We are a small workshop that builds sewer inspection gear to order for drain contractors and town works departments.
They want a compact, cable-free wheeled camera crawler that one person can put into a pipe for a first look, before an inspection van is sent.

1. Volume: about 60 a year, ordered singly. Parts and labour should stay under €3,000 each.
2. It works in straight round pipes of 150 to 250 mm inside diameter and passes joints displaced by up to 5 mm, up or down, in both directions.
3. It is at most 500 mm long, to be turned into the pipe at the foot of a manhole, and at most 4.5 kg.
4. It inspects at up to 0.25 m/s and pulls at least 15 N where the tyres grip.
5. One charge gives at least one hour of driving at 15 W, and as much recording.
6. It drives out unattended and backs out by itself at a blockage, a set distance or a set time.
7. It records the view ahead over at least 120 degrees by its own light, with time and distance in the picture.
8. The camera comes off and goes on by hand in the street, without tools, and can be charged and read out apart from the carrier.
9. Both units are sealed to IP67, together and apart.
10. The recovery line ends in a snap hook that needs a closed eye of at least 20 mm, no thicker than 4 mm. The line may pull with 300 N.
11. Our lowering bridle has two side hooks for 5 mm round studs with 8 mm of free length. The faces behind the studs are 63 mm apart.
12. It survives a landing on its nose, taken as 300 N upward under the front end.
13. Tyres, seals and drive parts can be replaced with hand tools.

# The design

**What the pipe leaves**

The 150 mm pipe sets the width and the 250 mm pipe sets the ground clearance, because a flatter wall comes closer to the belly. With 70 mm tyres whose outer faces stand 93.2 mm apart, the belly's long edges clear the wall by 6.4 mm in a 150 pipe and 4.6 mm in a 250.

Head, axles and tail share one axis, 35 mm up. A full 94 mm head would reach 47 − 35 = 12 mm below the tyres, so it is cut flat 31 mm under the axis. Ramps on head, body corners and tail meet a raised joint.

When the front wheels drop 5 mm, the head's flat, which ends 166 mm ahead of the front axle, sinks another 5 × 166/150 = 5.5 mm. In a 250 pipe that leaves about 0.4 mm, and the belly has no more over the joint's edge behind the front wheels. As much tyre wear uses it up, so head and belly must go higher or a wear limit be set. When the rear wheels drop too, the tail's 4.1 mm is less than the 5 mm step: it comes to rest on the upper pipe and must slide off while the front wheels pull.

**Main choices**

| Question | Taken | Rejected |
|---|---|---|
| Drive | One motor lengthwise, mitre gears to the front axle, belt to the rear | Two 28 mm motors abreast need 56 mm; the walls leave 54. A second gear motor also costs more, and a straight pipe needs no steering |
| Driven wheels | All four | Front only gives up the grip of the rear axle, which carries an estimated 23% of the weight |
| Camera supply | Own battery; infrared link to the carrier | Contacts in the joint would lie open to sewage whenever the head is off |
| Hull | Milled from solid | A casting needs a pattern, and its sealing faces, seats and threads still need milling |

**Pull and speed**

At its 1.2 A limit the gear motor gives 1 N m, of which about 0.95 N m reaches the axles: 0.95/0.035 = 27 N at the tyres. Seals and belt take their share; an estimated 19 N remains. At 3.3 kg the tyres need a friction of 15/32 = 0.47 for the 15 N asked.

Without load, 83 rpm gives π × 0.07 × 83/60 = 0.30 m/s.

The module 1 mitre gears have 20 teeth and a mean radius of 8.4 mm. Tooth force is 1/0.0084 = 119 N, or 123 N with its radial part. The gearbox shaft bears 140 N from the side; for the 31 N of thrust no rating is given. The maker must confirm both for teeth 14 mm from the gearbox's face.

The 3 mm pitch belt runs on two 20-tooth pulleys, so a stock 360 mm belt fixes the wheelbase: (360 − 60)/2 = 150 mm. If only the rear wheels grip, it carries 0.95/0.00955 = 100 N. Its permissible pull has yet to be looked up; if that is lower, belt and pulleys must be wider. An idler on a jack screw takes up its slack.

If one wheel jams while the line pulls 300 N, its bearing takes 300 × 70.8/59 = 360 N. A 6800 bearing stands about 0.8 kN at rest.

**Grit at the axles, water at the lids**

Each axle end passes a bearing, a lip seal, a grease room, a grit seal and a 0.5 mm labyrinth in the hub. Bearing and seals sit in a removable carrier, so seals change without touching the hull. The axle is hardened and ground under the seal lips.

Hull joints use 1.5 mm cord in 1.15 mm grooves, a squeeze of 23%. Charge sockets lie under screwed plugs. Each unit has a relief valve, whose port also serves the leak test.

**A head that comes off by hand**

A stepped spigot, 40 mm at its tip and 41 mm at its root, enters both bores together over the last 4 mm. A key pin turns it upright and a pulled knob releases it.

Landing on the nose puts 300 N × 128 mm = 38 N m on the joint. The lands' middles lie 9.6 mm apart, so each takes about 4 kN. The tip land, less its keyway, bears on 31 × 3.2 mm: some 40 MPa, where 6061-T6 yields at about 275. The lower adapter screws take about 480 N each, 55 MPa in M4 and less than their usual preload.

The latch pin takes only the pull: 300 N × 2.5 mm on a 5 mm pin is 61 MPa.

**Lines**

The eye is a 3 mm stainless plate with a 24 mm hole. Taken as a free ring it sees 300 × 14.75/π = 1,400 N mm, or 93 MPa; 304 yields at about 210. Pulled straight up at the manhole, the plate would bend at its screw holes: 300 × 69/32.25 = 642 MPa. The buyer must say how steeply the line can pull; a steep pull needs a hinged eye. Two 3 mm pins pass the pull from lid to body at 21 MPa, or 42 MPa if one bears alone. A yoke on the front plate, 63 mm wide, carries two shoulder screws for the bridle.

**Pieces**

| Pieces | Material | Process and what it asks |
|---|---|---|
| Body, lid, front plate, adapter, tail ring | 6061 | Milled; rounded pocket corners |
| Head cover, barrel | 6061 | Turned, then milled |
| Lamp housing, bezel | 6061 | Milled from plate |
| Carriers, hubs, hub discs | 6061 | Turned; hub lobes milled |
| Axles | 420 stainless | Turned, milled, hardened, ground |
| Retainers, port plugs | 303 stainless | Turned |
| Eye plate | 304 stainless | Laser |
| Tail cap | Acetal | Turned, milled |
| Tyres | Nitrile | Pressed in a two-part mould; 240 a year |
| Motor and idler brackets | 6061 | Milled from bar |
| Battery tray, gear guard | PA12 | Sintered; no tooling |
| Head chassis, belt fence | 5052 | Laser, bent |
| Windows, lenses | Acrylic | Laser; head window milled to the barrel's curve |
| Gaskets, pads, tapes | Rubber, silicone, foam | Laser |
| Three boards | FR4 | Etched, reflowed |

Bought: gear motor with encoder, gears, pulleys, belt, bearings, seals, batteries, sockets, buttons, plunger, camera, recorder, glass, light pipes, valves and fasteners.

**Power, log and leads**

A 12 V motor needs four cells in series; three give only 10.8 V. The pack holds 14.4 × 3.1 = 45 Wh. The head's two cells hold 22 Wh against about 4 W.

The encoder counts distance. A standing encoder at the current limit means a stall. Current cannot tell spinning tyres from silt, so every 2 s the controller drops the speed briefly and an accelerometer looks for the jolt. After a stall or two missed jolts it backs out. The power button cuts the drive whatever the controller does.

An infrared LED sends time and distance through sealed light pipes to the recorder. No cable runs outside, and there are no hoses. Battery and motor leads lie in loops along the right wall, with a fence and the tray's wall between them and the belt, so the lid turns over still plugged in.

**Assembly and service**

Tray, fence, idler and motor go in from above, then the belt on its pulleys. The axles pass through these from the right and the left carriers follow. Guard, battery, tail and nose come next, then lid, eye and wheels. The head closes from both ends of its barrel and slides on last.

A tyre change takes three screws. A new belt means removing lid, guard, wheels and left carriers, then drawing the axles out to the right.

**Check against the brief**

| Need | Verdict |
|---|---|
| 1. Cost | Not costed; parts and labour must be added up against €3,000 before release. One motor, stock belt, bought camera and recorder, and no casting tools serve it |
| 2. Pipes 150–250 | Met: 4.1 mm least clearance, under the tail in a 250 pipe |
| 2. Joints of 5 mm | To be tested; in a 250 pipe only about 0.4 mm is left when the front wheels drop, the tail must slide off the upper pipe when the rear wheels follow, and in reverse the tail's ramp must lift it over a raised joint; if it sticks, its flat must be cut higher and the body's rear corners, which it shields, need ramps |
| 3. Length, mass | Length met: 438 mm. Mass to be weighed; estimate 3.3 kg |
| 4. Speed, pull | To be tested: 0.30 m/s unloaded, 27 N before seal and belt losses |
| 5. One hour | Met by capacity: 45/15 = 3 h driving, 22/4 = 5.5 h recording |
| 6. Unattended return | To be tested, slip detection above all; how distance and time are set is still to be designed |
| 7. View and light | View met: the bezel leaves 145 degrees from the lens's front, the lens sees 150. Light and picture to be tested |
| 8. Head by hand | Met: one knob. Charging or reading out needs a 4 mm key for the plug |
| 9. IP67 | To be tested on every unit |
| 10. Eye and line | Met along the pipe: 24 mm hole, 3 mm thick, 93 MPa of 210; an upward pull is open |
| 11. Bridle | Met: 5 mm shoulders, 8 mm long, 63 mm apart |
| 12. Nose landing | Joint met by calculation, 40 MPa of 275; drop to be tested |
| 13. Hand tools | Met, though the belt is slow to change |

Weak spots still open: the long head leaves the rear axle light, though the solid tail helps; if its wheels slip, the tail needs ballast. A 10 mm drop in a 250 pipe can beach the crawler, which then comes back on its line. On a flat floor the tail clears by only 1 mm.

design.py (build123d, millimetres) builds the pieces and their assembly, and ends with product, the parts list, where each made piece names the folder of its shop programs. Its other words: bodies: what moves as one, the first standing still; joins: how the copies of a body hold; joints: a tree, each at 0 in the pose drawn; after: joints that move first; holds_by: the pair that keeps a setting, or hand, or load; couples: gears, screws, belts and cables; rolls: how it runs on the floor; cables: drawn only; order: each copy with the way it comes from, and how far; show: about six seconds of the product at work; comes_out: pulls right out; along: threaded on before the wire is fixed; in_place: wound, tied or threaded where it sits; yearly: how many are made in a year; spec: the ratings, loads, sizes and flows of such a product; aside: pushed off its place meanwhile; drives: what moves each axis; tools: tool points with their payload. Part 1 of 3:

FILE: design.py
"""Compact direct-view pipe camera: a cable-free four-wheel sewer crawler with a plug-in camera head.

X points forward, Y left and Z up. The origin is on the floor under the rear axle.
"""

import math

from build123d import *


def bolt_circle(d, angles):
    return [(d / 2 * math.cos(math.radians(a)), d / 2 * math.sin(math.radians(a))) for a in angles]


# ---------------------------------------------------------------- axes
TYRE_D = 70
AXIS_Z = TYRE_D / 2  # axles, tail and head lie at one height
WHEELBASE = 150
AXLE_X = (0, WHEELBASE)
AXLE_TURN = (135, 189)

# ---------------------------------------------------------------- threads and seals
PITCH = {2: 0.4, 2.5: 0.45, 3: 0.5, 4: 0.7, 5: 0.8}
CLEAR = {2: 2.4, 2.5: 2.9, 3: 3.4, 4: 4.5}
COUNTERBORE = {2.5: 5, 3: 6.5, 4: 8}
SINK = {3: 6.8, 4: 9}  # for ISO 10642 heads
SUNK = {3: 0.04, 4: 0.02}  # how far such a head lies under the face
CORD, GROOVE_W, GROOVE_DEEP = 1.5, 2, 1.15  # static O-rings, squeezed by 23%
SMALL_CORD, SMALL_GROOVE = 1, (1.25, 0.75)  # O-rings under buttons, sockets and valves; their groove's width and depth
VALVE_M, VALVE_L, VALVE_HEAD = 5, 6, (9.5, 2.7)  # a relief valve in each hull, whose port also serves the leak test
VALVE_SEAT = (VALVE_M + 2 * SMALL_GROOVE[0], SMALL_GROOVE[1])
LEAD_IN, EDGE = 0.5, 0.3  # chamfers
SLIP, PRESS = 0.1, 0.02  # the play of a slip fit, and the interference of a press fit

# ---------------------------------------------------------------- body
BODY_L, BODY_W, BODY_LOW, BODY_TOP = 218, 70, 2.5, 60
MID_X = WHEELBASE / 2
BODY_REAR, BODY_FRONT = MID_X - BODY_L / 2, MID_X + BODY_L / 2
BODY_CHAMFER = 1
ROOM_L, ROOM_W, ROOM_R, FLOOR_Z = 193, 54, 9, 11.5
END_WALL = (BODY_L - ROOM_L) / 2
SEAL_LAND = 0.9  # between room and lid groove
CORNER_RAMP = (25, 12, 8)  # long, wide and high; beside the front tyres they lift the body over a displaced joint
SUMP_X, WELL_Z = (141.5, 171.5), 5.5  # lightens the floor under the gears
MOTOR_WELL_X, MOTOR_WELL_W, MOTOR_WELL_Y = (52, 123), 28, -10
END_SCREWS = [(y, z) for y in (-21, 21) for z in (-19, 19)]  # about the axis, in both end walls
END_DOWELS = [(0, -15.5), (0, 15.5)]
DOWEL_D, DOWEL_IN, DOWEL_L = 4, 5, 10  # ISO 2338
PIN_D, PIN_L = 3, 8  # ISO 2338 pins that locate motor bracket, lid and bezel
END_THREAD, SMALL_THREAD = 8.6, 6.2  # tapped depths for M4, and for M3 and M2.5

# ---------------------------------------------------------------- lid and eye
FLANGE_T, LID_W, LID_TOP, LID_R = 3, 57, 81, 14
LID_PLAY = 0.3  # at each end, so that the lid drops in between tail ring and front plate
LID_L = BODY_L - 2 * LID_PLAY
STEP_X, STEP_Z = -22, 72  # the low rear end that carries the eye
LID_SCREW_PITCH, LID_SCREW_Y = 52.5, 32
LID_SCREWS = [(MID_X + k * LID_SCREW_PITCH, s * LID_SCREW_Y) for s in (-1, 1) for k in range(-2, 3)]
LID_ROOM_X, LID_ROOM_W, LID_ROOM_R = (-19, 144), 50, 7
DECK_Z, CEILING_Z = 70.5, 75.5
DOME_W, DOMES_X = 46, {"dome over the battery": (-19, 52), "dome under the window": (94, 132)}
KEYS_X, KEYS_Y, KEYS_W, KEYS_L, KEYS_Z = 76.5, 7.5, 16, 31, 75
LID_WINDOW_X, LID_WINDOW, PANE_T, PANE_GAP = 112, (15.6, 26, 3.5), 2, 0.5  # the gap round a pane is filled with polyurethane
TAPE_T, TAPE_SLOT = 1, (15.6, 3.6)  # closed-cell foam tape, on which a pane can grow and swell
LID_LENS_X, LENS, GLUE = 100, (3.6, 9.6, 1.3), 0.1
PIPE_D, PIPE_HEAD, LID_PIPE_L, HEAD_PIPE_L = 2.8, (3.3, 0.5), 9, 18  # light pipes, each sealed into its own hole
GAUGE_PITCH = 6  # of the three lamps behind each window
LID_PANE_Z = LID_TOP - PANE_T
LID_PIPES = [*[(LID_WINDOW_X, k * GAUGE_PITCH, LID_PANE_Z - TAPE_T) for k in (-1, 0, 1)], (LID_LENS_X, 0, LID_PANE_Z - PIPE_HEAD[1])]
LID_PORT_X = 155
EYE_W, EYE_T, EYE_HOLE, EYE_X = 35, 3, 24, -84.5
EYE_SCREW_X, EYE_SCREW_PITCH, EYE_GAP = -27.5, 11.5, 0.3
EYE_SCREWS = [(EYE_SCREW_X, k * EYE_SCREW_PITCH) for k in (-1, 0, 1)]
LID_PINS = [(x, EYE_SCREW_PITCH / 2) for x in (BODY_REAR + 4.5, BODY_FRONT - 4.5)]  # they take the pull on the eye

# ---------------------------------------------------------------- ports and buttons
PORT_D, PLUG_D, PLUG_KEY, PLUG_KEY_PLAY = 22, 20, 4, 0.05  # the port's mouth is a chamfer, which leads the O-ring in
PLUG_HEAD, PLUG_KEY_DEEP, PLUG_SEAL_Z = 4.5, 3.5, 2.5  # the O-ring is captive in the head's rim and keeps grit off the thread
PLUG_M, PLUG_PITCH, PLUG_L, PLUG_NECK, PLUG_NECK_L = 14, 1, 12, 12.6, 1.6
PLUG_HOLLOW = (10.4, 7)  # it goes over the socket's shell
PORT_BORE, PORT_THREAD, PORT_DEEP = PLUG_D + SLIP, 13.5, 15
PLUG_GROOVE_D = PORT_BORE - 2 * GROOVE_DEEP
SOCKET_M, SOCKET_PITCH, SOCKET_FLATS, SOCKET_THREAD, SOCKET_L = 9, 0.6, 8.2, 6, 10  # push-pull sockets, size 0B
SOCKET_SHELL, SOCKET_FLANGE = (10, 9.5), (12.4, 2)  # the shell stands so high that fingers reach a plug's release sleeve
SOCKET_NUT, SOCKET_PANEL, SPANNER_ROOM = (11, 2), 3, 18  # the nut across flats and thick
BUTTON_D, BUTTON_H, CAP_D, CAP_TOP, BUTTON_TRAVEL = 13.6, 3, 10.2, 4.4, 1
BOOT_D, BOOT_TOP = 12.4, 8  # the tall cap of the power button
BUTTON_M, BUTTON_PITCH, BUTTON_FLAT, BUTTON_L, BUTTON_NUT = 10, 0.75, 9.3, 7, (12, 2)  # the flat holds it while its nut is drawn up
BUTTON_TAGS, BUTTON_TAG_Y, CAP_FLOOR, LATCHING_L = 3.5, 1.5, 1.6, 6  # the power button is longer by its latch

# ---------------------------------------------------------------- axles and bearings
AXLE_D, AXLE_NOSE, AXLE_SHOULDER, AXLE_END, AXLE_THREAD = 10, 8, 40, 45.8, 7.8
AXLE_HEX, HUB_HEX = 6.96, 7.02  # across flats, a 7 mm hexagon with play
AXLE_SIXTHS = (1, 2)  # of a turn between each axle and its wheels, which bring the pulley's set screw to the top
BEARING_D, BEARING_W, BEARING_RINGS, BEARING_PRESS = 19, 5, (12.9, 13.4), 0.01  # 6800 bearing in an N7 seat
SEAL_D, SEAL_W, SEAL_Z = 17, 4, 5.3  # 10 x 17 x 4 lip seal
GRIT_SEAL_D, GRIT_SEAL_W = 14, 3  # 10 x 14 x 3 seal without a spring, flush in the carrier's nose; grease fills the room between the two
CARRIER_D, CARRIER_FLANGE, CARRIER_T, CARRIER_PRY = 24, 39, 3, 0.8
CARRIER_NOSE, CARRIER_L, LABYRINTH = 18, 12.5, 0.5  # the nose reaches into the hub, with that gap
WALL = (BODY_W - ROOM_W) / 2
CARRIER_SEAL_Z, CARRIER_THREAD = 5.5, 5.8
CARRIER_SCREWS = bolt_circle(31, (90, 210, 330))
SHIM_D, SHIM_T, END_PLAY = 13, 0.5, 0.05
CLIP_T, CLIP_GROOVE_D, CLIP_GROOVE_W = 1, 9.6, 1.1  # DIN 471
SHIM_Y = ROOM_W / 2 - END_PLAY - SHIM_T  # the circlip bears on the right shim here, the pulley on the left one
AXLE_FLAT, AXLE_FLAT_L, GEAR_PIN_D = 0.8, 3.2, 2.5  # the flat's ends hold the set screw's tip along the axle
GEAR_SET_L, PULLEY_SET_L = 5, 4  # ISO 4026 set screws

# ---------------------------------------------------------------- wheels
TYRE_IN, TYRE_W, SHOULDER_R, HEEL_R = 36, 10.6, 6.5, 1
BLOCKS = 18
TREAD_GROOVE, TREAD_SIPE = (2, 3, 0, 25), (1.2, 1.2, 3, 29)  # width, depth, start from the inner face, and radius of the end on the sidewall
WHEEL_FACE = TYRE_IN + TYRE_W
DISC_D, DISC_T, BOSS_D = 39, 3, 20.4
HUB_SCREWS, HUB_SINK, HUB_SUNK = bolt_circle(30, (0, 120, 240)), 8.1, 0.05  # for DIN 7991 heads
HUB_IN, HUB_FLANGE, HUB_FLANGE_T = 38.6, 58, 2  # the flange backs the tread, of 70 Shore A, against a pipe's wall
HUB_CORE, LOBE_R, LOBE_FILLET = 25, 3.8, 2.6
TYRE_SQUEEZE, TYRE_STRETCH = 0.5, 0.8  # the tyre is clamped between flange and disc, and stretched over both
HUB_L = WHEEL_FACE - HUB_IN
RETAINER_D, RETAINER_T, RETAINER_R, RETAINER_SUNK = 16.5, 3, 1.5, 0.5

# ---------------------------------------------------------------- drive
MODULE, MITRE_TEETH, MITRE_FACE, MITRE_BACK, MITRE_HUB, MITRE_FIX, BACKLASH = 1, 20, 4.5, 18, 16, 14.5, 0.12
MOTOR_D, GEARBOX_L, CAN_L, ENCODER_L = 28, 33, 38, 9
MOTOR_SHAFT, MOTOR_FLAT, MOTOR_OUT, MOTOR_BOSS, MOTOR_BOSS_H, MOTOR_THREAD = 6, 5.5, 16, 16, 2, 5
MOTOR_SCREWS = bolt_circle(22, (45, 135, 225, 315))
BRACKET_T, BRACKET_W, BRACKET_TOP, BRACKET_R, FOOT_L, FOOT_T, GEAR_GAP = 4, 34, 15, 6, 12.5, 3.5, 0.5
BRACKET_BORE, BRACKET_SEAT = 9, 2.2  # for the motor's shaft, and the depth for its boss
GEAR_SPACER_D = 8  # it sets the motor's gear off the inner ring of the gearbox's bearing
MOTOR_X = WHEELBASE - MITRE_BACK - GEAR_GAP - BRACKET_T  # the gearbox's face
MOTOR_TURN = 90 - 60 * AXLE_SIXTHS[1]
FOOT_SCREWS, FOOT_PINS = ([(8.3, s * y) for s in (-1, 1)] for y in (13.5, 7.5))
GUARD_T, GUARD_PLAY, GUARD_THREAD = 1.5, 0.5, 4.2  # the guard over gears and front pulley
GUARD_SCREWS = [(BRACKET_T / 2, s * 3.5) for s in (-1, 1)]
BELT_PITCH, BELT_W, BELT_BACK, BELT_LAND = 3, 6, 0.8, 0.38  # HTD 3M, 360 long
PULLEY_TEETH, PULLEY_FACE, PULLEY_FLANGE, PULLEY_FLANGE_T, PULLEY_HUB, PULLEY_HUB_L = 20, 7.2, 22.5, 1, 16, 5
BELT_Y = SHIM_Y - PULLEY_FLANGE_T - PULLEY_FACE / 2
PULLEY_R = PULLEY_TEETH * BELT_PITCH / (2 * math.pi)
PULLEY_Y = BELT_Y - PULLEY_FACE / 2 - PULLEY_FLANGE_T - PULLEY_HUB_L  # its hub's end
IDLER_X, IDLER_D, IDLER_W, IDLER_SPACER = 117, 10, 4, 1  # 623 bearing
IDLER_Z = AXIS_Z - PULLEY_R - BELT_BACK - IDLER_D / 2  # under the lower run of a belt without slack
IDLER_Y = BELT_Y - IDLER_W / 2 - IDLER_SPACER  # the bracket's face
# The bracket slides on two pins in the floor, and the belt holds it down on its jack screw. A straight key reaches that from above, between
# motor and belt; 6 of lift take up 0.7 of belt.
IDLER_SPAN, IDLER_T, IDLER_H = (-12, 7.5), 5.5, (7.5, 3)  # along the belt, thick, and under and over the idler's axis
GUIDE_HOLES, GUIDE_L, JACK_X, JACK_L = {4.5: 3.03, -9: 3.2}, 20, -4.5, 16  # the near pin's hole is reamed; the far pin only stops it turning
GUIDE_Y = IDLER_Y - IDLER_T / 2
GUIDE_PINS = [(IDLER_X + x, GUIDE_Y) for x in GUIDE_HOLES]
SHEET_T, BEND_R = 1.5, 1.5
FENCE_X, FENCE_Y, FENCE_L, FENCE_FOOT, FENCE_H = 102, 15.4, 53, 9.8, 43.5  # it keeps the leads off the belt, from the idler to the battery
FENCE_SCREWS = [(x, 6.4) for x in (4.5, FENCE_L - 4.5)]

# ---------------------------------------------------------------- carrier battery and boards
CELL_D, PACK_L = 18.6, 67  # wrapped 18650 cells
PACK_X, PACK_Y = 27, -4
TRAY_PLAY, TRAY_WALL, TRAY_FLOOR, TRAY_H, TRAY_EAR = 0.3, 1.5, 1, 52.5, 8  # its wall stands between the cells and both runs of the belt
TRAY_NOTCH = (3, 14.5)  # for the motor's end: how far into the front, and from what height
TRAY_W = 2 * (CELL_D + TRAY_PLAY + TRAY_WALL)
TRAY_SCREWS = [(-26, s * 9) for s in (-1, 1)]
WELL_W, WELL_R = TRAY_W + 0.6, 11
PAD_W, PAD_T, PAD_SQUEEZED = 32, 3, 2
BOARD_T, BOARD_R, SPACER_H = 1.6, 2, 3
BOARD_HOLE = {2: 2.2, 2.5: 2.7, 3: 3.2}
DRIVE_X, DRIVE_BOARD = 113.5, (55, 46)  # it hangs in the lid, parts down, so that its y points to the right
DRIVE_HOLES = [(i * 23.5, j * 19) for i in (-1, 1) for j in (-1, 1)]
DRIVE_PLUGS = {"battery": (-12, 19), "motor": (7, 19), "power": (-23.5, -KEYS_Y), "start": (-23.5, KEYS_Y), "socket": (23.5, 0),
               "link": (23.5, 11.5)}
DRYER, DRYER_OFF = (24, 14, 5), 15  # desiccant sachet, and its place off the axis
LOOM_D, LOOM_CLIP_AT, LOOM_CLIP_OFF = 3, (82, 38), 2.4  # the clip on the right wall takes the lid's pull off the motor's plug
FLOOR_THREADS = [*[(PACK_X + x, PACK_Y + y) for x, y in TRAY_SCREWS], *[(FENCE_X - x, FENCE_Y - y) for x, y in FENCE_SCREWS],
                 *[(MOTOR_X + x, y) for x, y in FOOT_SCREWS]]
FLOOR_PINS = [(MOTOR_X + x, y) for x, y in FOOT_PINS]

# ---------------------------------------------------------------- tail
NECK_D, NECK_L, RING_D, RING_L, TAIL_FLAT = 78, 7, 91, 13, 36.5
KEEL = 31  # flat under the head and the tail's neck, from the axis, so that the tyres reach a floor
TAIL_KEEL = 34  # in a pipe, ring and cap run closer to the wall than the body's square rear corners, and shield them
TAIL_RAMP = (11, 7)  # long and high: in reverse the cap rides up a displaced joint
RING_CHAMFER = 1
RING_BORE, RING_SINK = 18, 7.5
CAP_L, CAP_CHAMFER = 12, (5, 4.5)
CAP_SEAT, CAP_PILOT, CAP_VENT = 6.8, 2, 3  # the relief valve blows off through the vent
CAP_SCREWS = bolt_circle(77, (30, 150, 210, 330))

# ---------------------------------------------------------------- nose
PLATE_T, ADAPTER_L, NOSE_FLAT = 6.5, 15.5, 36
YOKE_W, YOKE_TOP_W, YOKE_SIDE, YOKE_TOP, YOKE_FILLET = 63, 53.6, 39, 45.3, 3.5
BAR_T, EAR_T, EAR_IN, EAR_UNDER = 4, 11.5, 20, (33.5, 30)
LIFT_PIN_UP, LIFT_PIN_ALONG, LIFT_PIN_D, LIFT_PIN_L, LIFT_HEAD = 36, 6, 5, 8, (9, 4)
LIFT_SHANK, LIFT_NECK, LIFT_THREAD = 8, 2, 9.1  # M4
# Two lands carry the head's moment, one at the spigot's tip and a larger one at its root. They enter their bores together, in the last 4 mm.
SPIGOT_D, ROOT_D, SPIGOT_PLAY = 40, 41, 0.04  # both H8/f7
ROOT_L, ROOT_BORE_L, PILOT_H, ADAPTER_SINK = 4.5, 10, 1, 4.5
KEY_X, KEY_PIN_L = 202, 16  # an ISO 2338 pin that stands up into the bore, just behind its mouth
KEYWAY_W, KEYWAY_FLOOR, KEYWAY_FLARE = 4.2, 16, (12, 6)  # its flare turns the head upright from 12 degrees of roll
ADAPTER_X = BODY_FRONT + PLATE_T
LATCH_X, KNOB_D, KNOB_T, KNOB_TOP = 198, 18, 5, 13
LATCH_M, LATCH_PITCH, LATCH_THREAD, LATCH_PIN, LATCH_TRAVEL = 8, 1, 15, 5, 4

# ---------------------------------------------------------------- infrared link from carrier to head
LINK_AT, LINK_BORE, LINK_SEAT, LINK_PIPE_L = (-8, 15), 3.1, (3.5, 0.8), 6  # light pipes in line seal front wall, front plate and spigot
OPTO_D, OPTO_L, OPTO_FLANGE, OPTO_LEGS, OPTO_PITCH = 3, 4.3, (3.8, 1), 2, 2.54
GUARD_NOTCH = (10, 6)  # long and wide, for the LED and its lead

# ---------------------------------------------------------------- head
HEAD_D, HEAD_CHAMFER = 94, 1
COVER_X, BARREL_X, HOUSING_X, BEZEL_X, HEAD_FRONT = 207.5, 215, 307, 327, 336
COLLAR_D, COLLAR_T, SPIGOT_L, COVER_T, COVER_SINK = 56, 1.5, 14, 2.5, 2.7
NOSE_RAMP = (20, 8)  # long and high: the flat's leading edge rides up a displaced joint
LATCH_HOLE_DEEP, PIN_PLAY = 4.5, 0.6  # with that play the latch takes only the pull, and no moment
VALVE_AT, VALVE_BOSS, VALVE_SINK = (32, -13), 13, (10.5, 1.7)
HEAD_WALL, HEAD_ROOM_R, END_FLANGE = 3, 13, 9  # the barrel is hollowed out behind two flanges, which take the screws
MOUTH_D, MOUTH_FLOOR, MOUTH_R = 77.6, 27.5, 7.5  # the mouths pass inside the screws, so that an O-ring has no reverse bend
LIP_H, LIP_W = 1.5, 1.2  # cover and lamp housing enter the barrel with a lip, which centres and clocks them
REAR_SCREWS = bolt_circle(87, (180, 120, 60, 0)) + [(s * 34, -27) for s in (-1, 1)]
FRONT_SCREWS = bolt_circle(87, (204, 162, 120, 60, 18, -24))
PANEL_ROLL = 24  # the controls face up and to the right
SLOT_X, SLOT_FLOOR, SLOT_CHAMFERS = (225.5, 243.5), 37, (3, 4.5)
HEAD_KEYS_X, HEAD_KEYS_PITCH, HEAD_KEYS = 234.8, 16.3, {"Record": 1, "Lamp": 0, "Head power": -1}
HEAD_WINDOW_X, HEAD_WINDOW, WINDOW_FLOOR = 261, (12.6, 23.6, 3), 43.5
HEAD_LENS_AT, LENS_FLOOR = (272, -4.5), 44
HEAD_PIPES = [*[(HEAD_WINDOW_X, k * GAUGE_PITCH, WINDOW_FLOOR - TAPE_T) for k in (-1, 0, 1)], (*HEAD_LENS_AT, LENS_FLOOR - PIPE_HEAD[1])]
LOW_DECK, LOW_DECK_END, HIGH_DECK = 33, 249, 38.9  # inside the barrel, from the axis
OPTIC_UP = 10  # the optical axis over the head's
HOUSING_ROOM, WEB_T, LAMP_ROOM_D, LENS_BORE = 12.6, 3, 49, 14.5
GLASS_D, GLASS_T, GLASS_ROOM_DEEP = 60, 3, 4.6
GLASS_RIM, GLASS_RIM_H = (63.2, 60.3), 2  # outside and inside: it holds the glass and is the bezel's pilot
BEZEL_PIN = (36, -9)
GASKET_T = 2  # squeezed by a fifth, it presses the glass onto the lamp housing
GLASS_SEAL_D, GLASS_CORD, GLASS_GROOVE = 54, 2, (2.6, 1.55)
APERTURE, APERTURE_CHAMFER, BEZEL_SEAT, FILM_T = 54, 4, 4.7, 0.5  # bezel and baffle leave 145 degrees of view
BAFFLE_D, BAFFLE_BORE, BAFFLE_T = 28.5, 22, 5  # it lies in the lamp ring's bore
CAMERA_W, CAMERA_POST = 32, 10  # M12 x 0.5 board camera
CAMERA_HOLES = [(i * 14, j * 14) for i in (-1, 1) for j in (-1, 1)]
LAMP_D, LAMP_BORE, LAMP_T, LAMP_R, LAMPS, LAMP_LEAD_D = 48, 29, 1, 19, 8, 8
LAMP_HOLES = bolt_circle(37, (0, 90, 180))

# ---------------------------------------------------------------- head chassis
CHASSIS_X, CHASSIS_L, CHASSIS_W, CHASSIS_TOP, CHASSIS_TAB = COVER_X + COVER_T, 94, 50, 8, 14
CHASSIS_NOTCH, NOTCH_R = (15, 9), 2
RIB_Y, RIB_H, RIB_FROM = 29, 9, 14  # a flange is bent up on each side
TONGUE_L, TONGUE_W, TONGUE_Z, TONGUE_TIP = 6, 4, 4, 1  # each flange ends in a tongue that the lamp housing carries
TONGUE_HOLE, TONGUE_BOSS = (4.6, 6), 7.5
CHASSIS_SCREWS = [(s * 15, -0.5) for s in (-1, 1)]
POST_D, POST_H = 4.2, 6  # M3 clinch standoffs
HEAD_PACK_X, TIE_Y, TIE_W, TIE_T, TIE_SLOT = 248, 13, 2.5, 1, (2.4, 4)
HEAD_BOARD_X, HEAD_BOARD = 273, (54, 48)
HEAD_BOARD_HOLES = [(i * 23, j * 20) for i in (-1, 1) for j in (-1, 1)]
HEAD_PLUGS = {"battery": (10, -17), "charge": (-12, -17), "keys": (-22, 0), "recorder": (10, 17), "lamps": (22, -12), "link": (-16, 15)}
RECORDER_X, RECORDER, RECORDER_PLUGS = 286, (34, 32), {"usb": -5, "supply": 4.5}
RECORDER_HOLES = [(i * 13, j * 12) for i in (-1, 1) for j in (-1, 1)]

UP, DOWN = (Align.CENTER, Align.CENTER, Align.MIN), (Align.CENTER, Align.CENTER, Align.MAX)


# ================================================================ features and outlines that pieces share
def core_depth(size, thread):
    """How deep the tap drill goes under a thread of that depth."""
    return round(thread + 1.5 * PITCH[size] + 0.05, 1)


def sink_hole(d, depth):
    """A flat-bottomed hole down from each current location."""
    Cylinder(d / 2, depth, align=DOWN, mode=Mode.SUBTRACT)


def tapped_hole(size, thread):
    """A blind coarse thread down from each current location."""
    sink_hole(size, thread)
    sink_hole(size - PITCH[size], core_depth(size, thread))


def dowel_seat(d, depth):
    """Reamed for a press fit, down from each current location."""
    sink_hole(d - PRESS, depth)
    sink_hole(d - 0.2, depth + 1)


def port():
    """Sealing bore and thread for the port plug. A socket stands on its floor."""
    CounterSinkHole(PORT_BORE / 2, PORT_D / 2, PLUG_HEAD, 90)
    sink_hole(PLUG_M, PORT_THREAD)
    sink_hole(PLUG_M - PLUG_PITCH, PORT_DEEP)


def valve_port(through):
    """The seat of the relief valve's O-ring, and its thread."""
    sink_hole(*VALVE_SEAT)
    sink_hole(VALVE_M, through)


def link_port(through):
    """For a light pipe of the link, whose head lies under the face;"""
    CounterBoreHole(LINK_BORE / 2, LINK_SEAT[0] / 2, LINK_SEAT[1], through)


def half_section(points):
    """A closed outline of (radius, z) corners, to be revolved about Z."""
    with BuildSketch(Plane.XZ) as section:
        Polygon(*points, align=None)
    return section.sketch


def slab(span, width, radius, y=0):
    """A rounded rectangle between two values of x."""
    with BuildSketch() as outline:
        with Locations((sum(span) / 2, y)):
            RectangleRounded(span[1] - span[0], width, radius)
    return outline.sketch


def pane(size, grow=0):
    """A window's outline, or one parallel to it."""
    with BuildSketch() as outline:
        RectangleRounded(size[0] + 2 * grow, size[1] + 2 * grow, size[2] + grow)
    return outline.sketch


def flatted(d, top, bottom, width=None):
    """A circle with flats above and below, and at the sides if a width is given."""
    with BuildSketch() as outline:
        Circle(d / 2)
        with Locations((0, (top - bottom) / 2)):
            Rectangle(width or 2 * d, top + bottom, mode=Mode.INTERSECT)
    return outline.sketch


def body_outline(length=BODY_L):
    with BuildSketch() as outline:
        with Locations((MID_X, 0)):
            Rectangle(length, BODY_W)
    return outline.sketch


def floor_wells():
    return {"battery well": slab((PACK_X - WELL_W / 2, PACK_X + WELL_W / 2), WELL_W, WELL_R, PACK_Y),
            "well under the motor": slab(MOTOR_WELL_X, MOTOR_WELL_W, ROOM_R, MOTOR_WELL_Y), "sump": slab(SUMP_X, ROOM_W, ROOM_R)}


def corner_ramp(side):
    """Its normal points out of the body."""
    long, wide, high = CORNER_RAMP
    return Plane((BODY_FRONT, side * BODY_W / 2, BODY_LOW + high), z_dir=(1 / long, side / wide, -1 / high))


def nose_ramp(start):
    """In the piece of the head that begins at that x; its normal points out of the piece."""
    long, high = NOSE_RAMP
    return Plane((0, -KEEL, HEAD_FRONT - long - start), z_dir=(0, -long, high))


def tail_ramp():
    """In the tail's cap; its normal points out of the piece."""
    long, high = TAIL_RAMP
    return Plane((0, -TAIL_KEEL, CAP_L - long), z_dir=(0, -long, high))


def lid_rooms():
    """Each room's outline, and the heights between which it lies."""
    return {"room under the deck": (slab(LID_ROOM_X, LID_ROOM_W, LID_ROOM_R), BODY_TOP, DECK_Z),
            **{name: (slab(span, DOME_W, LID_ROOM_R), DECK_Z, CEILING_Z) for name, span in DOMES_X.items()}}


def key_recess():
    with BuildSketch() as outline:
        with Locations((KEYS_X, 0)):
            SlotOverall(KEYS_L, KEYS_W, rotation=90)
    return outline.sketch


def body_room(grow=0):
    with BuildSketch() as outline:
        with Locations((MID_X, 0)):
            RectangleRounded(ROOM_L + 2 * grow, ROOM_W + 2 * grow, ROOM_R + grow)
    return outline.sketch


def rolled(points):
    """From across and above the chassis into the head's section."""
    return [tuple(Vector(x, y).rotate(Axis.Z, PANEL_ROLL))[:2] for x, y in points]


def tongue_holes():
    return rolled([(s * (RIB_Y - SHEET_T / 2), CHASSIS_TOP + TONGUE_Z) for s in (-1, 1)])


def head_hollow(d, floor, radius, deck=None, grow=0, bosses=(), boss_d=0):
    """Round above and flat below, with corners of that radius. It swings in round each boss; deck cuts it flat under the controls."""
    with BuildSketch() as outline:
        add(flatted(d - 2 * radius, d, floor - radius))
        if bosses:
            with Locations(*bosses):
                Circle(boss_d / 2 + radius + grow, mode=Mode.SUBTRACT)
        if deck:
            with Locations(Rot(0, 0, PANEL_ROLL) * Pos(0, deck - radius)):
                Rectangle(d, d, align=(Align.CENTER, Align.MIN), mode=Mode.SUBTRACT)
        offset(amount=radius + grow)
    return outline.sketch


def head_room(deck):
    return head_hollow(HEAD_D - 2 * HEAD_WALL, KEEL - HEAD_WALL, HEAD_ROOM_R, deck)


def rear_mouth(grow=0, bosses=(), boss_d=0):
    """The barrel's opening toward the cover, or an outline parallel to it."""
    return head_hollow(MOUTH_D, MOUTH_FLOOR, MOUTH_R, LOW_DECK, grow, bosses, boss_d)


def front_mouth(grow=0, bosses=(), boss_d=0):
    """The same toward the lamp housing."""
    return head_hollow(MOUTH_D, MOUTH_FLOOR, MOUTH_R, None, grow, bosses, boss_d)


def cover_lip():
    """Its outside, and the room inside it."""
    return rear_mouth(-SLIP), rear_mouth(-SLIP - LIP_W, [VALVE_AT], VALVE_BOSS)


def housing_lip():
    """Its outside, and the room inside it."""
    return front_mouth(-SLIP), front_mouth(-SLIP - LIP_W, tongue_holes(), TONGUE_BOSS)


def socket_outline(play=0):
    return flatted(SOCKET_M + play, (SOCKET_FLATS + play) / 2, (SOCKET_FLATS + play) / 2)


def button_outline(play=0):
    return flatted(BUTTON_M + play, BUTTON_FLAT - (BUTTON_M - play) / 2, BUTTON_M)


def keyway_outline():
    """On its floor in the head's cover; it runs out past the spigot's end."""
    end, (mouth, flare) = -COLLAR_T - SPIGOT_L, KEYWAY_FLARE
    side = [(mouth / 2, end - DOWEL_D), (mouth / 2, end), (KEYWAY_W / 2, end + flare), (KEYWAY_W / 2, KEY_X - COVER_X + EDGE)]
    with BuildSketch(Plane.XZ.offset(KEYWAY_FLOOR)) as outline:
        Polygon(*side, *[(-x, z) for x, z in side[::-1]], align=None)
        with Locations((0, side[-1][1])):
            Circle(KEYWAY_W / 2)
    return outline.sketch


def deck_plane(height):
    """In the barrel: the plane of the controls at that height over the axis, x along the barrel."""
    normal = Vector(0, 1, 0).rotate(Axis.Z, PANEL_ROLL)
    return Plane(normal * height, x_dir=(0, 0, 1), z_dir=normal)


def hexagon(across):
    """Two of its corners lie on X."""
    with BuildSketch() as outline:
        RegularPolygon(across / 2, 6, major_radius=False)
    return outline.sketch


def hub_lobes():
    """The three lobes through which the hub drives the tyre."""
    with BuildSketch() as outline:
        Circle(HUB_CORE / 2)
        with Locations(*HUB_SCREWS):
            Circle(LOBE_R)
        fillet([v for v in outline.vertices() if abs(v.Y) > 1], LOBE_FILLET)
    return outline.sketch


def yoke_outline():
    with BuildSketch() as outline:
        add(flatted(NECK_D, NOSE_FLAT, AXIS_Z - BODY_LOW, BODY_W))
        side = [(YOKE_W / 2, 0), (YOKE_W / 2, YOKE_SIDE), (YOKE_TOP_W / 2, YOKE_TOP)]
        Polygon(*side, *[(-x, y) for x, y in side[::-1]], align=None)
        fillet([v for v in outline.vertices() if abs(abs(v.X) - YOKE_W / 2) < 0.01 and v.Y < YOKE_SIDE - 1], YOKE_FILLET)
    return outline.sketch


def ear_outline(side):
    with BuildSketch() as outline:
        corners = [(EAR_IN, EAR_UNDER[0]), (YOKE_W / 2, EAR_UNDER[1]), (YOKE_W / 2, YOKE_SIDE), (YOKE_TOP_W / 2, YOKE_TOP), (EAR_IN, YOKE_TOP)]
        Polygon(*[(side * x, y) for x, y in corners[::side]], align=None)
    return outline.sketch


def bar_relief():
    """Between the ears, where the crossbar is thinned for the knob."""
    with BuildSketch() as outline:
        with Locations((0, NOSE_FLAT)):
            RectangleRounded(2 * EAR_IN, 20, YOKE_FILLET, align=(Align.CENTER, Align.MIN))
    return outline.sketch


def eye_outline():
    """About the middle of the eye."""
    with BuildSketch() as outline:
        Circle(EYE_W / 2)
        Rectangle(STEP_X - EYE_GAP - EYE_X, EYE_W, align=(Align.MIN, Align.CENTER))
        fillet(outline.vertices().group_by(Axis.X)[-1], 1)
        Circle(EYE_HOLE / 2, mode=Mode.SUBTRACT)
        with Locations(*[(x - EYE_X, y) for x, y in EYE_SCREWS]):
            Circle(CLEAR[4] / 2, mode=Mode.SUBTRACT)
    return outline.sketch


def lamp_outline():
    with BuildSketch() as outline:
        Circle(LAMP_D / 2)
        Circle(LAMP_BORE / 2, mode=Mode.SUBTRACT)
        with Locations(*LAMP_HOLES):
            Circle(BOARD_HOLE[2] / 2, mode=Mode.SUBTRACT)
    return outline.sketch


def ring(outside, bore, thickness):
    with BuildPart() as part:
        Cylinder(outside / 2, thickness, align=UP)
        Hole(bore / 2)
    return part.part


def bare_board(size, holes, d):
    with BuildPart() as board:
        with BuildSketch():
            RectangleRounded(*size, BOARD_R)
            with Locations(*holes):
                Circle(d / 2, mode=Mode.SUBTRACT)
        extrude(amount=BOARD_T)
    return board.part


# ================================================================ carrier
def make_body():
    top = Plane.XY.offset(BODY_TOP)
    with BuildPart() as body:
        extrude(Pos(0, 0, BODY_LOW) * body_outline(), BODY_TOP - BODY_LOW)
        chamfer(body.faces().sort_by(Axis.Z)[0].edges(), BODY_CHAMFER)
        for side in (-1, 1):
            split(bisect_by=corner_ramp(side), keep=Keep.BOTTOM)
        with BuildSketch(top):
            add(body_room())
        extrude(amount=FLOOR_Z - BODY_TOP, mode=Mode.SUBTRACT)
        with BuildSketch(Plane.XY.offset(FLOOR_Z)):  # wells and sump
            add(list(floor_wells().values()))
        extrude(amount=WELL_Z - FLOOR_Z, mode=Mode.SUBTRACT)
        with BuildSketch(top):  # groove for the lid's O-ring
            add(body_room(SEAL_LAND + GROOVE_W))
            add(body_room(SEAL_LAND), mode=Mode.SUBTRACT)
        extrude(amount=-GROOVE_DEEP, mode=Mode.SUBTRACT)
        with Locations(top), Locations(*LID_SCREWS):
            tapped_hole(2.5, SMALL_THREAD)
        with Locations(*[(x, y, FLOOR_Z) for x, y in FLOOR_THREADS]):
            tapped_hole(3, SMALL_THREAD)
        with Locations(*[(x, y, FLOOR_Z) for x, y in FLOOR_PINS + GUIDE_PINS], *[(x, y, BODY_TOP) for x, y in LID_PINS]):
            dowel_seat(PIN_D, DOWEL_IN)
        for side in (-1, 1):  # seats of the bearing carriers
            with Locations(*[Plane((x, side * BODY_W / 2, AXIS_Z), x_dir=(-side, 0, 0), z_dir=(0, side, 0)) for x in AXLE_X]):
                CounterSinkHole(CARRIER_D / 2, CARRIER_D / 2 + LEAD_IN, WALL, 90)
                with Locations(*CARRIER_SCREWS):
                    tapped_hole(3, CARRIER_THREAD)
        for x, way in ((BODY_REAR, -1), (BODY_FRONT, 1)):  # end walls
            with Locations(Plane((x, 0, AXIS_Z), x_dir=(0, way, 0), z_dir=(way, 0, 0))):
                with Locations(*END_SCREWS):
                    tapped_hole(4, END_THREAD)
                with Locations(*END_DOWELS):
                    dowel_seat(DOWEL_D, DOWEL_IN)
                if way < 0:
                    valve_port(END_WALL)
                else:
                    with Locations(LINK_AT):
                        link_port(END_WALL)
    return body.part


def make_lid():
    top = Plane.XY.offset(LID_TOP)
    with BuildPart() as lid:
        with BuildSketch(Plane.YZ.offset(BODY_REAR + LID_PLAY)) as section:
            with Locations((0, BODY_TOP)):
                Rectangle(LID_W, LID_TOP - BODY_TOP, align=(Align.CENTER, Align.MIN))
                fillet(section.vertices().group_by(Axis.Y)[-1], LID_R)
                Rectangle(BODY_W, FLANGE_T, align=(Align.CENTER, Align.MIN))
        extrude(amount=LID_L)
        chamfer(lid.faces().sort_by(Axis.Z)[0].edges().filter_by(Axis.Y), LEAD_IN)
        with Locations((STEP_X, 0, STEP_Z)):
            Box(BODY_W, BODY_W, LID_R, align=(Align.MAX, Align.CENTER, Align.MIN), mode=Mode.SUBTRACT)
        for outline, start, end in lid_rooms().values():
            extrude(Pos(0, 0, start) * outline, end - start, mode=Mode.SUBTRACT)
        with BuildSketch(top):
            add(key_recess())
        extrude(amount=KEYS_Z - LID_TOP, mode=Mode.SUBTRACT)
        extrude(Pos(LID_WINDOW_X, 0, LID_TOP) * pane(LID_WINDOW), -PANE_T - TAPE_T, mode=Mode.SUBTRACT)
        extrude(Pos(LID_LENS_X, 0, LID_TOP) * pane(LENS), -PANE_T - PIPE_HEAD[1], mode=Mode.SUBTRACT)
        with BuildSketch(top):
            with Locations(*[(x, y) for x, y, _ in LID_PIPES]):
                Circle((PIPE_D + GLUE) / 2)
            with Locations((KEYS_X, KEYS_Y), (KEYS_X, -KEYS_Y)):
                add(button_outline(SLIP))
            with Locations((LID_PORT_X, 0)):
                add(socket_outline(SLIP))
            with Locations(*LID_SCREWS):
                Circle(CLEAR[2.5] / 2)
        extrude(amount=BODY_TOP - LID_TOP, mode=Mode.SUBTRACT)
        with Locations((LID_PORT_X, 0, LID_TOP)):
            port()
            with Locations((0, 0, -PORT_DEEP - SOCKET_PANEL)):  # for the socket's nut
                sink_hole(SPANNER_ROOM, PORT_DEEP)
        with Locations(*[(x, y, STEP_Z) for x, y in EYE_SCREWS]):
            tapped_hole(4, END_THREAD)
        with Locations(*[Pos(DRIVE_X + x, y, DECK_Z) * Rot(180, 0, 0) for x, y in DRIVE_HOLES]):
            tapped_hole(2.5, SMALL_THREAD)
        with Locations(*[Pos(x, y, BODY_TOP) * Rot(180, 0, 0) for x, y in LID_PINS]):
            sink_hole(PIN_D + SLIP, PIN_L - DOWEL_IN + 1)
    return lid.part


def make_eye_plate():
    with BuildPart() as plate:
        extrude(eye_outline(), EYE_T)
    return plate.part


def make_lid_window():
    with BuildPart() as window:
        extrude(pane(LID_WINDOW, -PANE_GAP), PANE_T)
    return window.part


def make_window_tape():
    """Cut to the smaller of the two panes; the light pipes' heads locate it."""
    with BuildPart() as tape:
        with BuildSketch():
            add(pane(HEAD_WINDOW, -PANE_GAP))
            SlotOverall(*TAPE_SLOT, rotation=90, mode=Mode.SUBTRACT)
        extrude(amount=TAPE_T)
    return tape.part


def make_indicator_lens():
    with BuildPart() as lens:
        extrude(pane(LENS, -GLUE), PANE_T)
    return lens.part


PLUG_PROFILE = [(0, -PLUG_L), (PLUG_M / 2 - 0.7, -PLUG_L), (PLUG_M / 2, 0.7 - PLUG_L), (PLUG_M / 2, -PLUG_HEAD - PLUG_NECK_L),
                (PLUG_NECK / 2, -PLUG_HEAD - PLUG_NECK_L), (PLUG_NECK / 2, -PLUG_HEAD), (PLUG_D / 2 - EDGE, -PLUG_HEAD),
                (PLUG_D / 2, EDGE - PLUG_HEAD), (PLUG_D / 2, -LEAD_IN), (PLUG_D / 2 - LEAD_IN, 0), (0, 0)]


def make_port_plug():
    with BuildPart() as plug:
        revolve(half_section(PLUG_PROFILE), Axis.Z)
        with BuildSketch(Plane.XY.offset(-PLUG_SEAL_Z)):  # O-ring groove
            Circle(PLUG_D)
            Circle(PLUG_GROOVE_D / 2, mode=Mode.SUBTRACT)
        extrude(amount=GROOVE_W / 2, both=True, mode=Mode.SUBTRACT)
        with Locations((0, 0, PLUG_HOLLOW[1] - PLUG_L)):
            sink_hole(*PLUG_HOLLOW)
        sink_hole(PLUG_KEY, PLUG_KEY_DEEP + 0.5)
        with BuildSketch():
            RegularPolygon((PLUG_KEY + PLUG_KEY_PLAY) / 2, 6, major_radius=False)
        extrude(amount=-PLUG_KEY_DEEP, mode=Mode.SUBTRACT)
    return plug.part


def make_tail_ring():
    with BuildPart() as tail:
        extrude(Pos(0, 0, NECK_L) * flatted(RING_D, RING_D, TAIL_KEEL), RING_L)
        chamfer(tail.faces().sort_by(Axis.Z)[0].edges(), RING_CHAMFER)
        split(bisect_by=Plane.XZ.offset(-TAIL_FLAT))
        extrude(flatted(NECK_D, TAIL_FLAT, KEEL, BODY_W), NECK_L)
        with Locations((0, 0, NECK_L + RING_L)):
            CounterSinkHole(RING_BORE / 2, RING_BORE / 2 + LEAD_IN, counter_sink_angle=90)
            with Locations(*END_SCREWS):
                CounterBoreHole(CLEAR[4] / 2, COUNTERBORE[4] / 2, RING_SINK)
            with Locations(*CAP_SCREWS):
                tapped_hole(3, SMALL_THREAD)
        with Locations(*[Pos(x, y, 0) * Rot(180, 0, 0) for x, y in END_DOWELS]):
            sink_hole(DOWEL_D + SLIP, DOWEL_L - DOWEL_IN + 1)
    return tail.part


CAP_PROFILE = [(0, -CAP_PILOT), (RING_BORE / 2 - SLIP - LEAD_IN, -CAP_PILOT), (RING_BORE / 2 - SLIP, LEAD_IN - CAP_PILOT),
               (RING_BORE / 2 - SLIP, 0), (RING_D / 2, 0), (RING_D / 2, CAP_L - CAP_CHAMFER[0]), (RING_D / 2 - CAP_CHAMFER[1], CAP_L), (0, CAP_L)]


def make_tail_cap():
    with BuildPart() as cap:
        revolve(half_section(CAP_PROFILE), Axis.Z)
        extrude(flatted(RING_D + 2, TAIL_FLAT, TAIL_KEEL), CAP_L, both=True, mode=Mode.INTERSECT)
        split(bisect_by=tail_ramp(), keep=Keep.BOTTOM)
        with Locations(*[(x, y, CAP_L) for x, y in CAP_SCREWS]):
            CounterBoreHole(CLEAR[3] / 2, COUNTERBORE[3] / 2, CAP_L - CAP_SEAT)
        Hole(CAP_VENT / 2)
    return cap.part


def make_front_plate():
    with BuildPart() as plate:
        extrude(yoke_outline(), PLATE_T)
        for side in (-1, 1):
            extrude(ear_outline(side), EAR_T, dir=(0, 0, 1))
        extrude(Pos(0, 0, BAR_T) * bar_relief(), EAR_T, mode=Mode.SUBTRACT)
        with Locations((0, 0, PLATE_T)):  # pilot for the adapter
            Cylinder((SPIGOT_D - SLIP) / 2, PILOT_H, align=UP)
        with Locations(*END_SCREWS):
            Hole(CLEAR[4] / 2)
        with Locations(*END_DOWELS):
            Hole((DOWEL_D + SLIP) / 2)
        with Locations((*LINK_AT, PLATE_T + PILOT_H)):
            link_port(PLATE_T + PILOT_H)
        with Locations(*[Plane((s * YOKE_W / 2, LIFT_PIN_UP, LIFT_PIN_ALONG), z_dir=(s, 0, 0)) for s in (-1, 1)]):
            tapped_hole(4, LIFT_THREAD)
    return plate.part


def make_head_adapter():
    with BuildPart() as adapter:
        extrude(flatted(NECK_D, NOSE_FLAT, AXIS_Z - BODY_LOW, BODY_W), ADAPTER_L)
        with Locations((0, 0, ADAPTER_L)):
            CounterSinkHole(ROOT_D / 2, ROOT_D / 2 + LEAD_IN, ROOT_BORE_L, 90)
            with Locations((0, 0, -ROOT_BORE_L)):
                CounterSinkHole(SPIGOT_D / 2, SPIGOT_D / 2 + EDGE, ADAPTER_L, 90)
            with Locations(*END_SCREWS):
                CounterBoreHole(CLEAR[4] / 2, COUNTERBORE[4] / 2, ADAPTER_SINK)
        with Locations(Plane((0, NOSE_FLAT, LATCH_X - ADAPTER_X), z_dir=(0, 1, 0))):
            sink_hole(LATCH_M, NOSE_FLAT)
        with Locations(Plane((0, BODY_LOW - AXIS_Z, KEY_X - ADAPTER_X), z_dir=(0, -1, 0))):  # for the key pin
            sink_hole(DOWEL_D - PRESS, KEY_PIN_L)
    return adapter.part


# ================================================================ axles and wheels
def axle_end():
    """(radius, z) from the end to the journal, whose lead-in spares the seals' lips."""
    r, nose = AXLE_D / 2, AXLE_NOSE / 2
    return [(nose - LEAD_IN, AXLE_END), (nose, AXLE_END - LEAD_IN), (nose, AXLE_SHOULDER), (r - EDGE, AXLE_SHOULDER), (r, AXLE_SHOULDER - 2 * EDGE)]


def make_axle():
    with BuildPart() as axle:
        revolve(half_section([(0, AXLE_END), *axle_end(), *[(r, -z) for r, z in axle_end()[::-1]], (0, -AXLE_END)]), Axis.Z)
        for end in (Plane.XY, Plane.XY.rotated((180, 0, 0))):
            with BuildSketch(end.offset(AXLE_SHOULDER)):
                Circle(AXLE_D / 2)
                add(hexagon(AXLE_HEX), mode=Mode.SUBTRACT)
            extrude(amount=HUB_L, mode=Mode.SUBTRACT)
            with Locations(end.offset(AXLE_END)):
                tapped_hole(4, AXLE_THREAD)
        with BuildSketch(Plane.XY.offset(-SHIM_Y)):  # the circlip's groove
            Circle(AXLE_D)
            Circle(CLIP_GROOVE_D / 2, mode=Mode.SUBTRACT)
        extrude(amount=CLIP_GROOVE_W, mode=Mode.SUBTRACT)
        with Locations((AXLE_D / 2 - AXLE_FLAT, 0, PULLEY_Y + PULLEY_HUB_L / 2)):
            Box(AXLE_D, AXLE_D, AXLE_FLAT_L, align=(Align.MIN, Align.CENTER, Align.CENTER), mode=Mode.SUBTRACT)
        with Locations(Plane((0, 0, -MITRE_FIX), z_dir=(1, 0, 0))):  # for the mitre gear's pin
            Hole(GEAR_PIN_D / 2)
    return axle.part

def carrier_outside():
    """(radius, z) from the inner end to the nose; a blade goes into the flange's chamfer to pry it out."""
    r, root, flange = CARRIER_D / 2 - 0.02, CARRIER_D / 2 - GROOVE_DEEP, CARRIER_FLANGE / 2
    low, high = CARRIER_SEAL_Z - GROOVE_W / 2, CARRIER_SEAL_Z + GROOVE_W / 2
    return [(r - LEAD_IN, 0), (r, LEAD_IN), (r, low), (root, low), (root, high), (r, high), (r, WALL), (flange - CARRIER_PRY, WALL),
            (flange, WALL + CARRIER_PRY), (flange, WALL + CARRIER_T), (CARRIER_NOSE / 2, WALL + CARRIER_T), (CARRIER_NOSE / 2, CARRIER_L)]


def carrier_inside():
    r, seal, grit, step = (BEARING_D - BEARING_PRESS) / 2, SEAL_D / 2, GRIT_SEAL_D / 2, SEAL_Z + SEAL_W
    return [(r + EDGE, 0), (r, EDGE), (r, BEARING_W), (seal + EDGE, BEARING_W), (seal, BEARING_W + 2 * EDGE), (seal, step), (grit, step),
            (grit, CARRIER_L - EDGE), (grit + EDGE, CARRIER_L)]


def make_bearing_carrier():
    with BuildPart() as carrier:
        revolve(half_section(carrier_outside() + carrier_inside()[::-1]), Axis.Z)
        with Locations((0, 0, WALL + CARRIER_T)), Locations(*CARRIER_SCREWS):
            CounterSinkHole(CLEAR[3] / 2, SINK[3] / 2, CARRIER_T, 90)
    return carrier.part


def make_hub():
    with BuildPart() as hub:
        Cylinder(HUB_FLANGE / 2, HUB_FLANGE_T, align=UP)
        extrude(hub_lobes(), HUB_L - DISC_T)
        Cylinder(BOSS_D / 2, HUB_L, align=UP)
        chamfer(hub.edges().group_by(Axis.Z)[-1], EDGE)
        with Locations((0, 0, HUB_L)):
            sink_hole(RETAINER_D + 2 * SLIP, RETAINER_SUNK)
        with Locations((0, 0, AXLE_SHOULDER - HUB_IN)):  # over the carrier's nose
            sink_hole(CARRIER_NOSE + 2 * LABYRINTH, HUB_FLANGE_T)
        with BuildSketch():
            add(hexagon(HUB_HEX))
            with Locations(*HUB_SCREWS):
                Circle(4 / 2)  # M4
        extrude(amount=HUB_L, mode=Mode.SUBTRACT)
    return hub.part


def make_hub_disc():
    with BuildPart() as disc:
        Cylinder(DISC_D / 2, DISC_T, align=UP)
        with Locations((0, 0, DISC_T)):
            CounterSinkHole((BOSS_D + SLIP) / 2, (BOSS_D + SLIP) / 2 + EDGE, counter_sink_angle=90)
            with Locations(*HUB_SCREWS):
                CounterSinkHole(CLEAR[4] / 2, HUB_SINK / 2, counter_sink_angle=90)
    return disc.part


def make_retainer():
    with BuildPart() as retainer:
        Cylinder(RETAINER_D / 2, RETAINER_T, align=UP)
        fillet(retainer.edges().group_by(Axis.Z)[-1], RETAINER_R)
        with Locations((0, 0, RETAINER_T)):
            CounterSinkHole(CLEAR[4] / 2, SINK[4] / 2, counter_sink_angle=90)
    return retainer.part


def tyre_section(under=0):
    """Half the tyre's section, or that of the floor of a groove so far under the tread."""
    with BuildSketch(Plane.XZ) as section:
        Rectangle(TYRE_D / 2 - under, TYRE_W - under / 3, align=Align.MIN)
        rim = section.vertices().group_by(Axis.X)[-1].sort_by(Axis.Y)
        fillet(rim[-1], SHOULDER_R - under / 2)
        if not under:
            fillet(section.vertices().group_by(Axis.X)[-1].sort_by(Axis.Y)[0], HEEL_R)
    return section.sketch


def tread_cutter(width, depth, start, end):
    with BuildPart() as cutter:
        with Locations((end, 0, start)):
            Box(TYRE_D / 2, width, 2 * TYRE_W, align=(Align.MIN, Align.CENTER, Align.MIN))
        extrude(tyre_section(depth), width, both=True, mode=Mode.SUBTRACT)
    return cutter.part


def make_tyre():
    web = HUB_IN + HUB_FLANGE_T - TYRE_IN
    with BuildPart() as tyre:
        revolve(tyre_section(), Axis.Z)
        for cut, start in ((TREAD_GROOVE, 0), (TREAD_SIPE, 180 / BLOCKS)):
            with PolarLocations(0, BLOCKS, start):
                add(tread_cutter(*cut), mode=Mode.SUBTRACT)
        Cylinder((HUB_FLANGE - TYRE_STRETCH) / 2, web, align=UP, mode=Mode.SUBTRACT)
        with Locations((0, 0, TYRE_W)):
            sink_hole(DISC_D - TYRE_STRETCH, DISC_T - TYRE_SQUEEZE)
        extrude(hub_lobes(), TYRE_W, mode=Mode.SUBTRACT)
    return tyre.part


# ================================================================ inside the carrier
def bracket_outline():
    """Seen along the motor's shaft, which is Z."""
    with BuildSketch() as outline:
        with Locations((0, BRACKET_TOP)):
            Rectangle(BRACKET_W, BRACKET_TOP + AXIS_Z - FLOOR_Z, align=(Align.CENTER, Align.MAX))
        fillet(outline.vertices().group_by(Axis.Y)[-1], BRACKET_R)
    return outline.sketch


def make_motor_bracket():
    with BuildPart() as bracket:
        extrude(bracket_outline(), BRACKET_T)
        with Locations((0, FLOOR_Z - AXIS_Z)):
            Box(BRACKET_W, FOOT_T, FOOT_L, align=(Align.CENTER, Align.MIN, Align.MIN))
        Hole(BRACKET_BORE / 2)
        with Locations((0, 0, BRACKET_SEAT)):
            sink_hole(MOTOR_BOSS + SLIP, BRACKET_SEAT)
        with Locations(*[(x, y, BRACKET_T) for x, y in MOTOR_SCREWS]):
            CounterSinkHole(CLEAR[3] / 2, SINK[3] / 2, BRACKET_T, 90)
        with Locations(*[Plane((y, FLOOR_Z - AXIS_Z, x), z_dir=(0, -1, 0)) for x, y in FOOT_SCREWS]):
            sink_hole(CLEAR[3], FOOT_T)
        with Locations(*[Plane((y, FLOOR_Z - AXIS_Z, x), z_dir=(0, -1, 0)) for x, y in FOOT_PINS]):
            CounterSinkHole((PIN_D + PRESS) / 2, PIN_D / 2 + EDGE, FOOT_T, 90)
        with Locations(*[Plane((y, BRACKET_TOP, x), z_dir=(0, 1, 0)) for x, y in GUARD_SCREWS]):
            tapped_hole(2, GUARD_THREAD)
    return bracket.part


def make_gear_guard():
    """It lies on the motor bracket, from the gearbox's face on; its apron shuts the leads' way on the right."""
    with BuildPart() as guard:
        with BuildSketch(), Locations((-MOTOR_X, 0)):
            add(body_room(-GUARD_PLAY))
        extrude(amount=GUARD_T)
        split(bisect_by=Plane.YZ)
        with Locations((0, -BRACKET_W / 2 - GUARD_PLAY)):
            Box(GUARD_T, (ROOM_W - BRACKET_W) / 2 - 2 * GUARD_PLAY, AXIS_Z + BRACKET_TOP - FLOOR_Z - GUARD_PLAY,
                align=(Align.MIN, Align.MAX, Align.MAX))
        with Locations(*GUARD_SCREWS):
            Hole(CLEAR[2] / 2)
        with BuildSketch(), Locations((BODY_FRONT - END_WALL - MOTOR_X, LINK_AT[0])):
            SlotOverall(2 * GUARD_NOTCH[0], GUARD_NOTCH[1])
        extrude(amount=GUARD_T, mode=Mode.SUBTRACT)
    return guard.part


def bent_angle(along, up):
    """The section of a bent sheet: its outside corner is the origin, and its legs run along +x and +y."""
    with BuildSketch() as section:
        Polygon((0, 0), (along, 0), (along, SHEET_T), (SHEET_T, SHEET_T), (SHEET_T, up), (0, up), align=None)
        fillet(section.vertices().sort_by_distance((SHEET_T, SHEET_T, 0))[0], BEND_R)
        fillet(section.vertices().sort_by_distance((0, 0, 0))[0], BEND_R + SHEET_T)
    return section.sketch


def idler_outline():
    """Seen from above; the idler's axis is Y, and the bracket's face is y = 0."""
    with BuildSketch() as outline:
        with Locations((sum(IDLER_SPAN) / 2, -IDLER_T / 2)):
            RectangleRounded(IDLER_SPAN[1] - IDLER_SPAN[0], IDLER_T, LEAD_IN)
    return outline.sketch


def make_idler_bracket():
    under, over = IDLER_H
    with BuildPart() as bracket:
        extrude(Pos(0, 0, -under) * idler_outline(), under + over)
        for x, d in GUIDE_HOLES.items():
            with Locations(Pos(x, -IDLER_T / 2, -under) * Rot(180, 0, 0)):
                CounterSinkHole(d / 2, PIN_D / 2 + EDGE, counter_sink_angle=90)
        with Locations((JACK_X, -IDLER_T / 2), Plane.XZ):
            Hole(3 / 2)  # M3, for the jack screw and for the idler's
    return bracket.part


def make_belt_fence():
    with BuildPart() as fence:
        with BuildSketch(Plane.YZ), Locations((-SHEET_T, 0)):
            add(bent_angle(FENCE_FOOT + SHEET_T, FENCE_H))
        extrude(amount=FENCE_L)
        with Locations(*FENCE_SCREWS):
            Hole(CLEAR[3] / 2)
    return fence.part


def make_battery_tray():
    with BuildPart() as tray:
        with BuildSketch():
            RectangleRounded(TRAY_W, TRAY_W, CELL_D / 2 + TRAY_PLAY + TRAY_WALL)
        extrude(amount=TRAY_H)
        with BuildSketch(Plane.XY.offset(FLOOR_Z - WELL_Z)):
            for x, y in TRAY_SCREWS:
                add(slab((x - TRAY_EAR / 2, 0), TRAY_EAR, TRAY_EAR / 2 - 1, y))
            with Locations(*TRAY_SCREWS):
                Circle(CLEAR[3] / 2, mode=Mode.SUBTRACT)
        extrude(amount=FOOT_T)
        with BuildSketch(Plane.XY.offset(TRAY_FLOOR)):
            RectangleRounded(TRAY_W - 2 * TRAY_WALL, TRAY_W - 2 * TRAY_WALL, CELL_D / 2 + TRAY_PLAY)
        extrude(amount=TRAY_H, mode=Mode.SUBTRACT)
        chamfer(tray.faces().sort_by(Axis.Z)[-1].inner_wires()[0].edges(), LEAD_IN)
        with Locations((TRAY_W / 2 - TRAY_NOTCH[0], 0, TRAY_NOTCH[1])):
            Box(TRAY_W, TRAY_W, TRAY_H, align=(Align.MIN, Align.CENTER, Align.MIN), mode=Mode.SUBTRACT)
    return tray.part


def make_battery_pad():
    with BuildPart() as pad:
        extrude(pane((PAD_W, PAD_W, 4)), PAD_T)
    return pad.part


def make_drive_board():
    return bare_board(DRIVE_BOARD, DRIVE_HOLES, BOARD_HOLE[2.5])


# ================================================================ head: Z is its axis, Y is up
def cover_profile():
    """(radius, z) from the spigot's end to the face that meets the barrel."""
    tip, root = (SPIGOT_D - SPIGOT_PLAY) / 2, (ROOT_D - SPIGOT_PLAY) / 2
    end, step, length = -COLLAR_T - SPIGOT_L, -COLLAR_T - ROOT_L, BARREL_X - COVER_X
    return [(tip - LEAD_IN, end), (tip, end + LEAD_IN), (tip, step), (root, step + LEAD_IN), (root, -COLLAR_T), (COLLAR_D / 2, -COLLAR_T),
            (COLLAR_D / 2, 0), (HEAD_D / 2 - HEAD_CHAMFER, 0), (HEAD_D / 2, HEAD_CHAMFER), (HEAD_D / 2, length - EDGE), (HEAD_D / 2 - EDGE, length)]
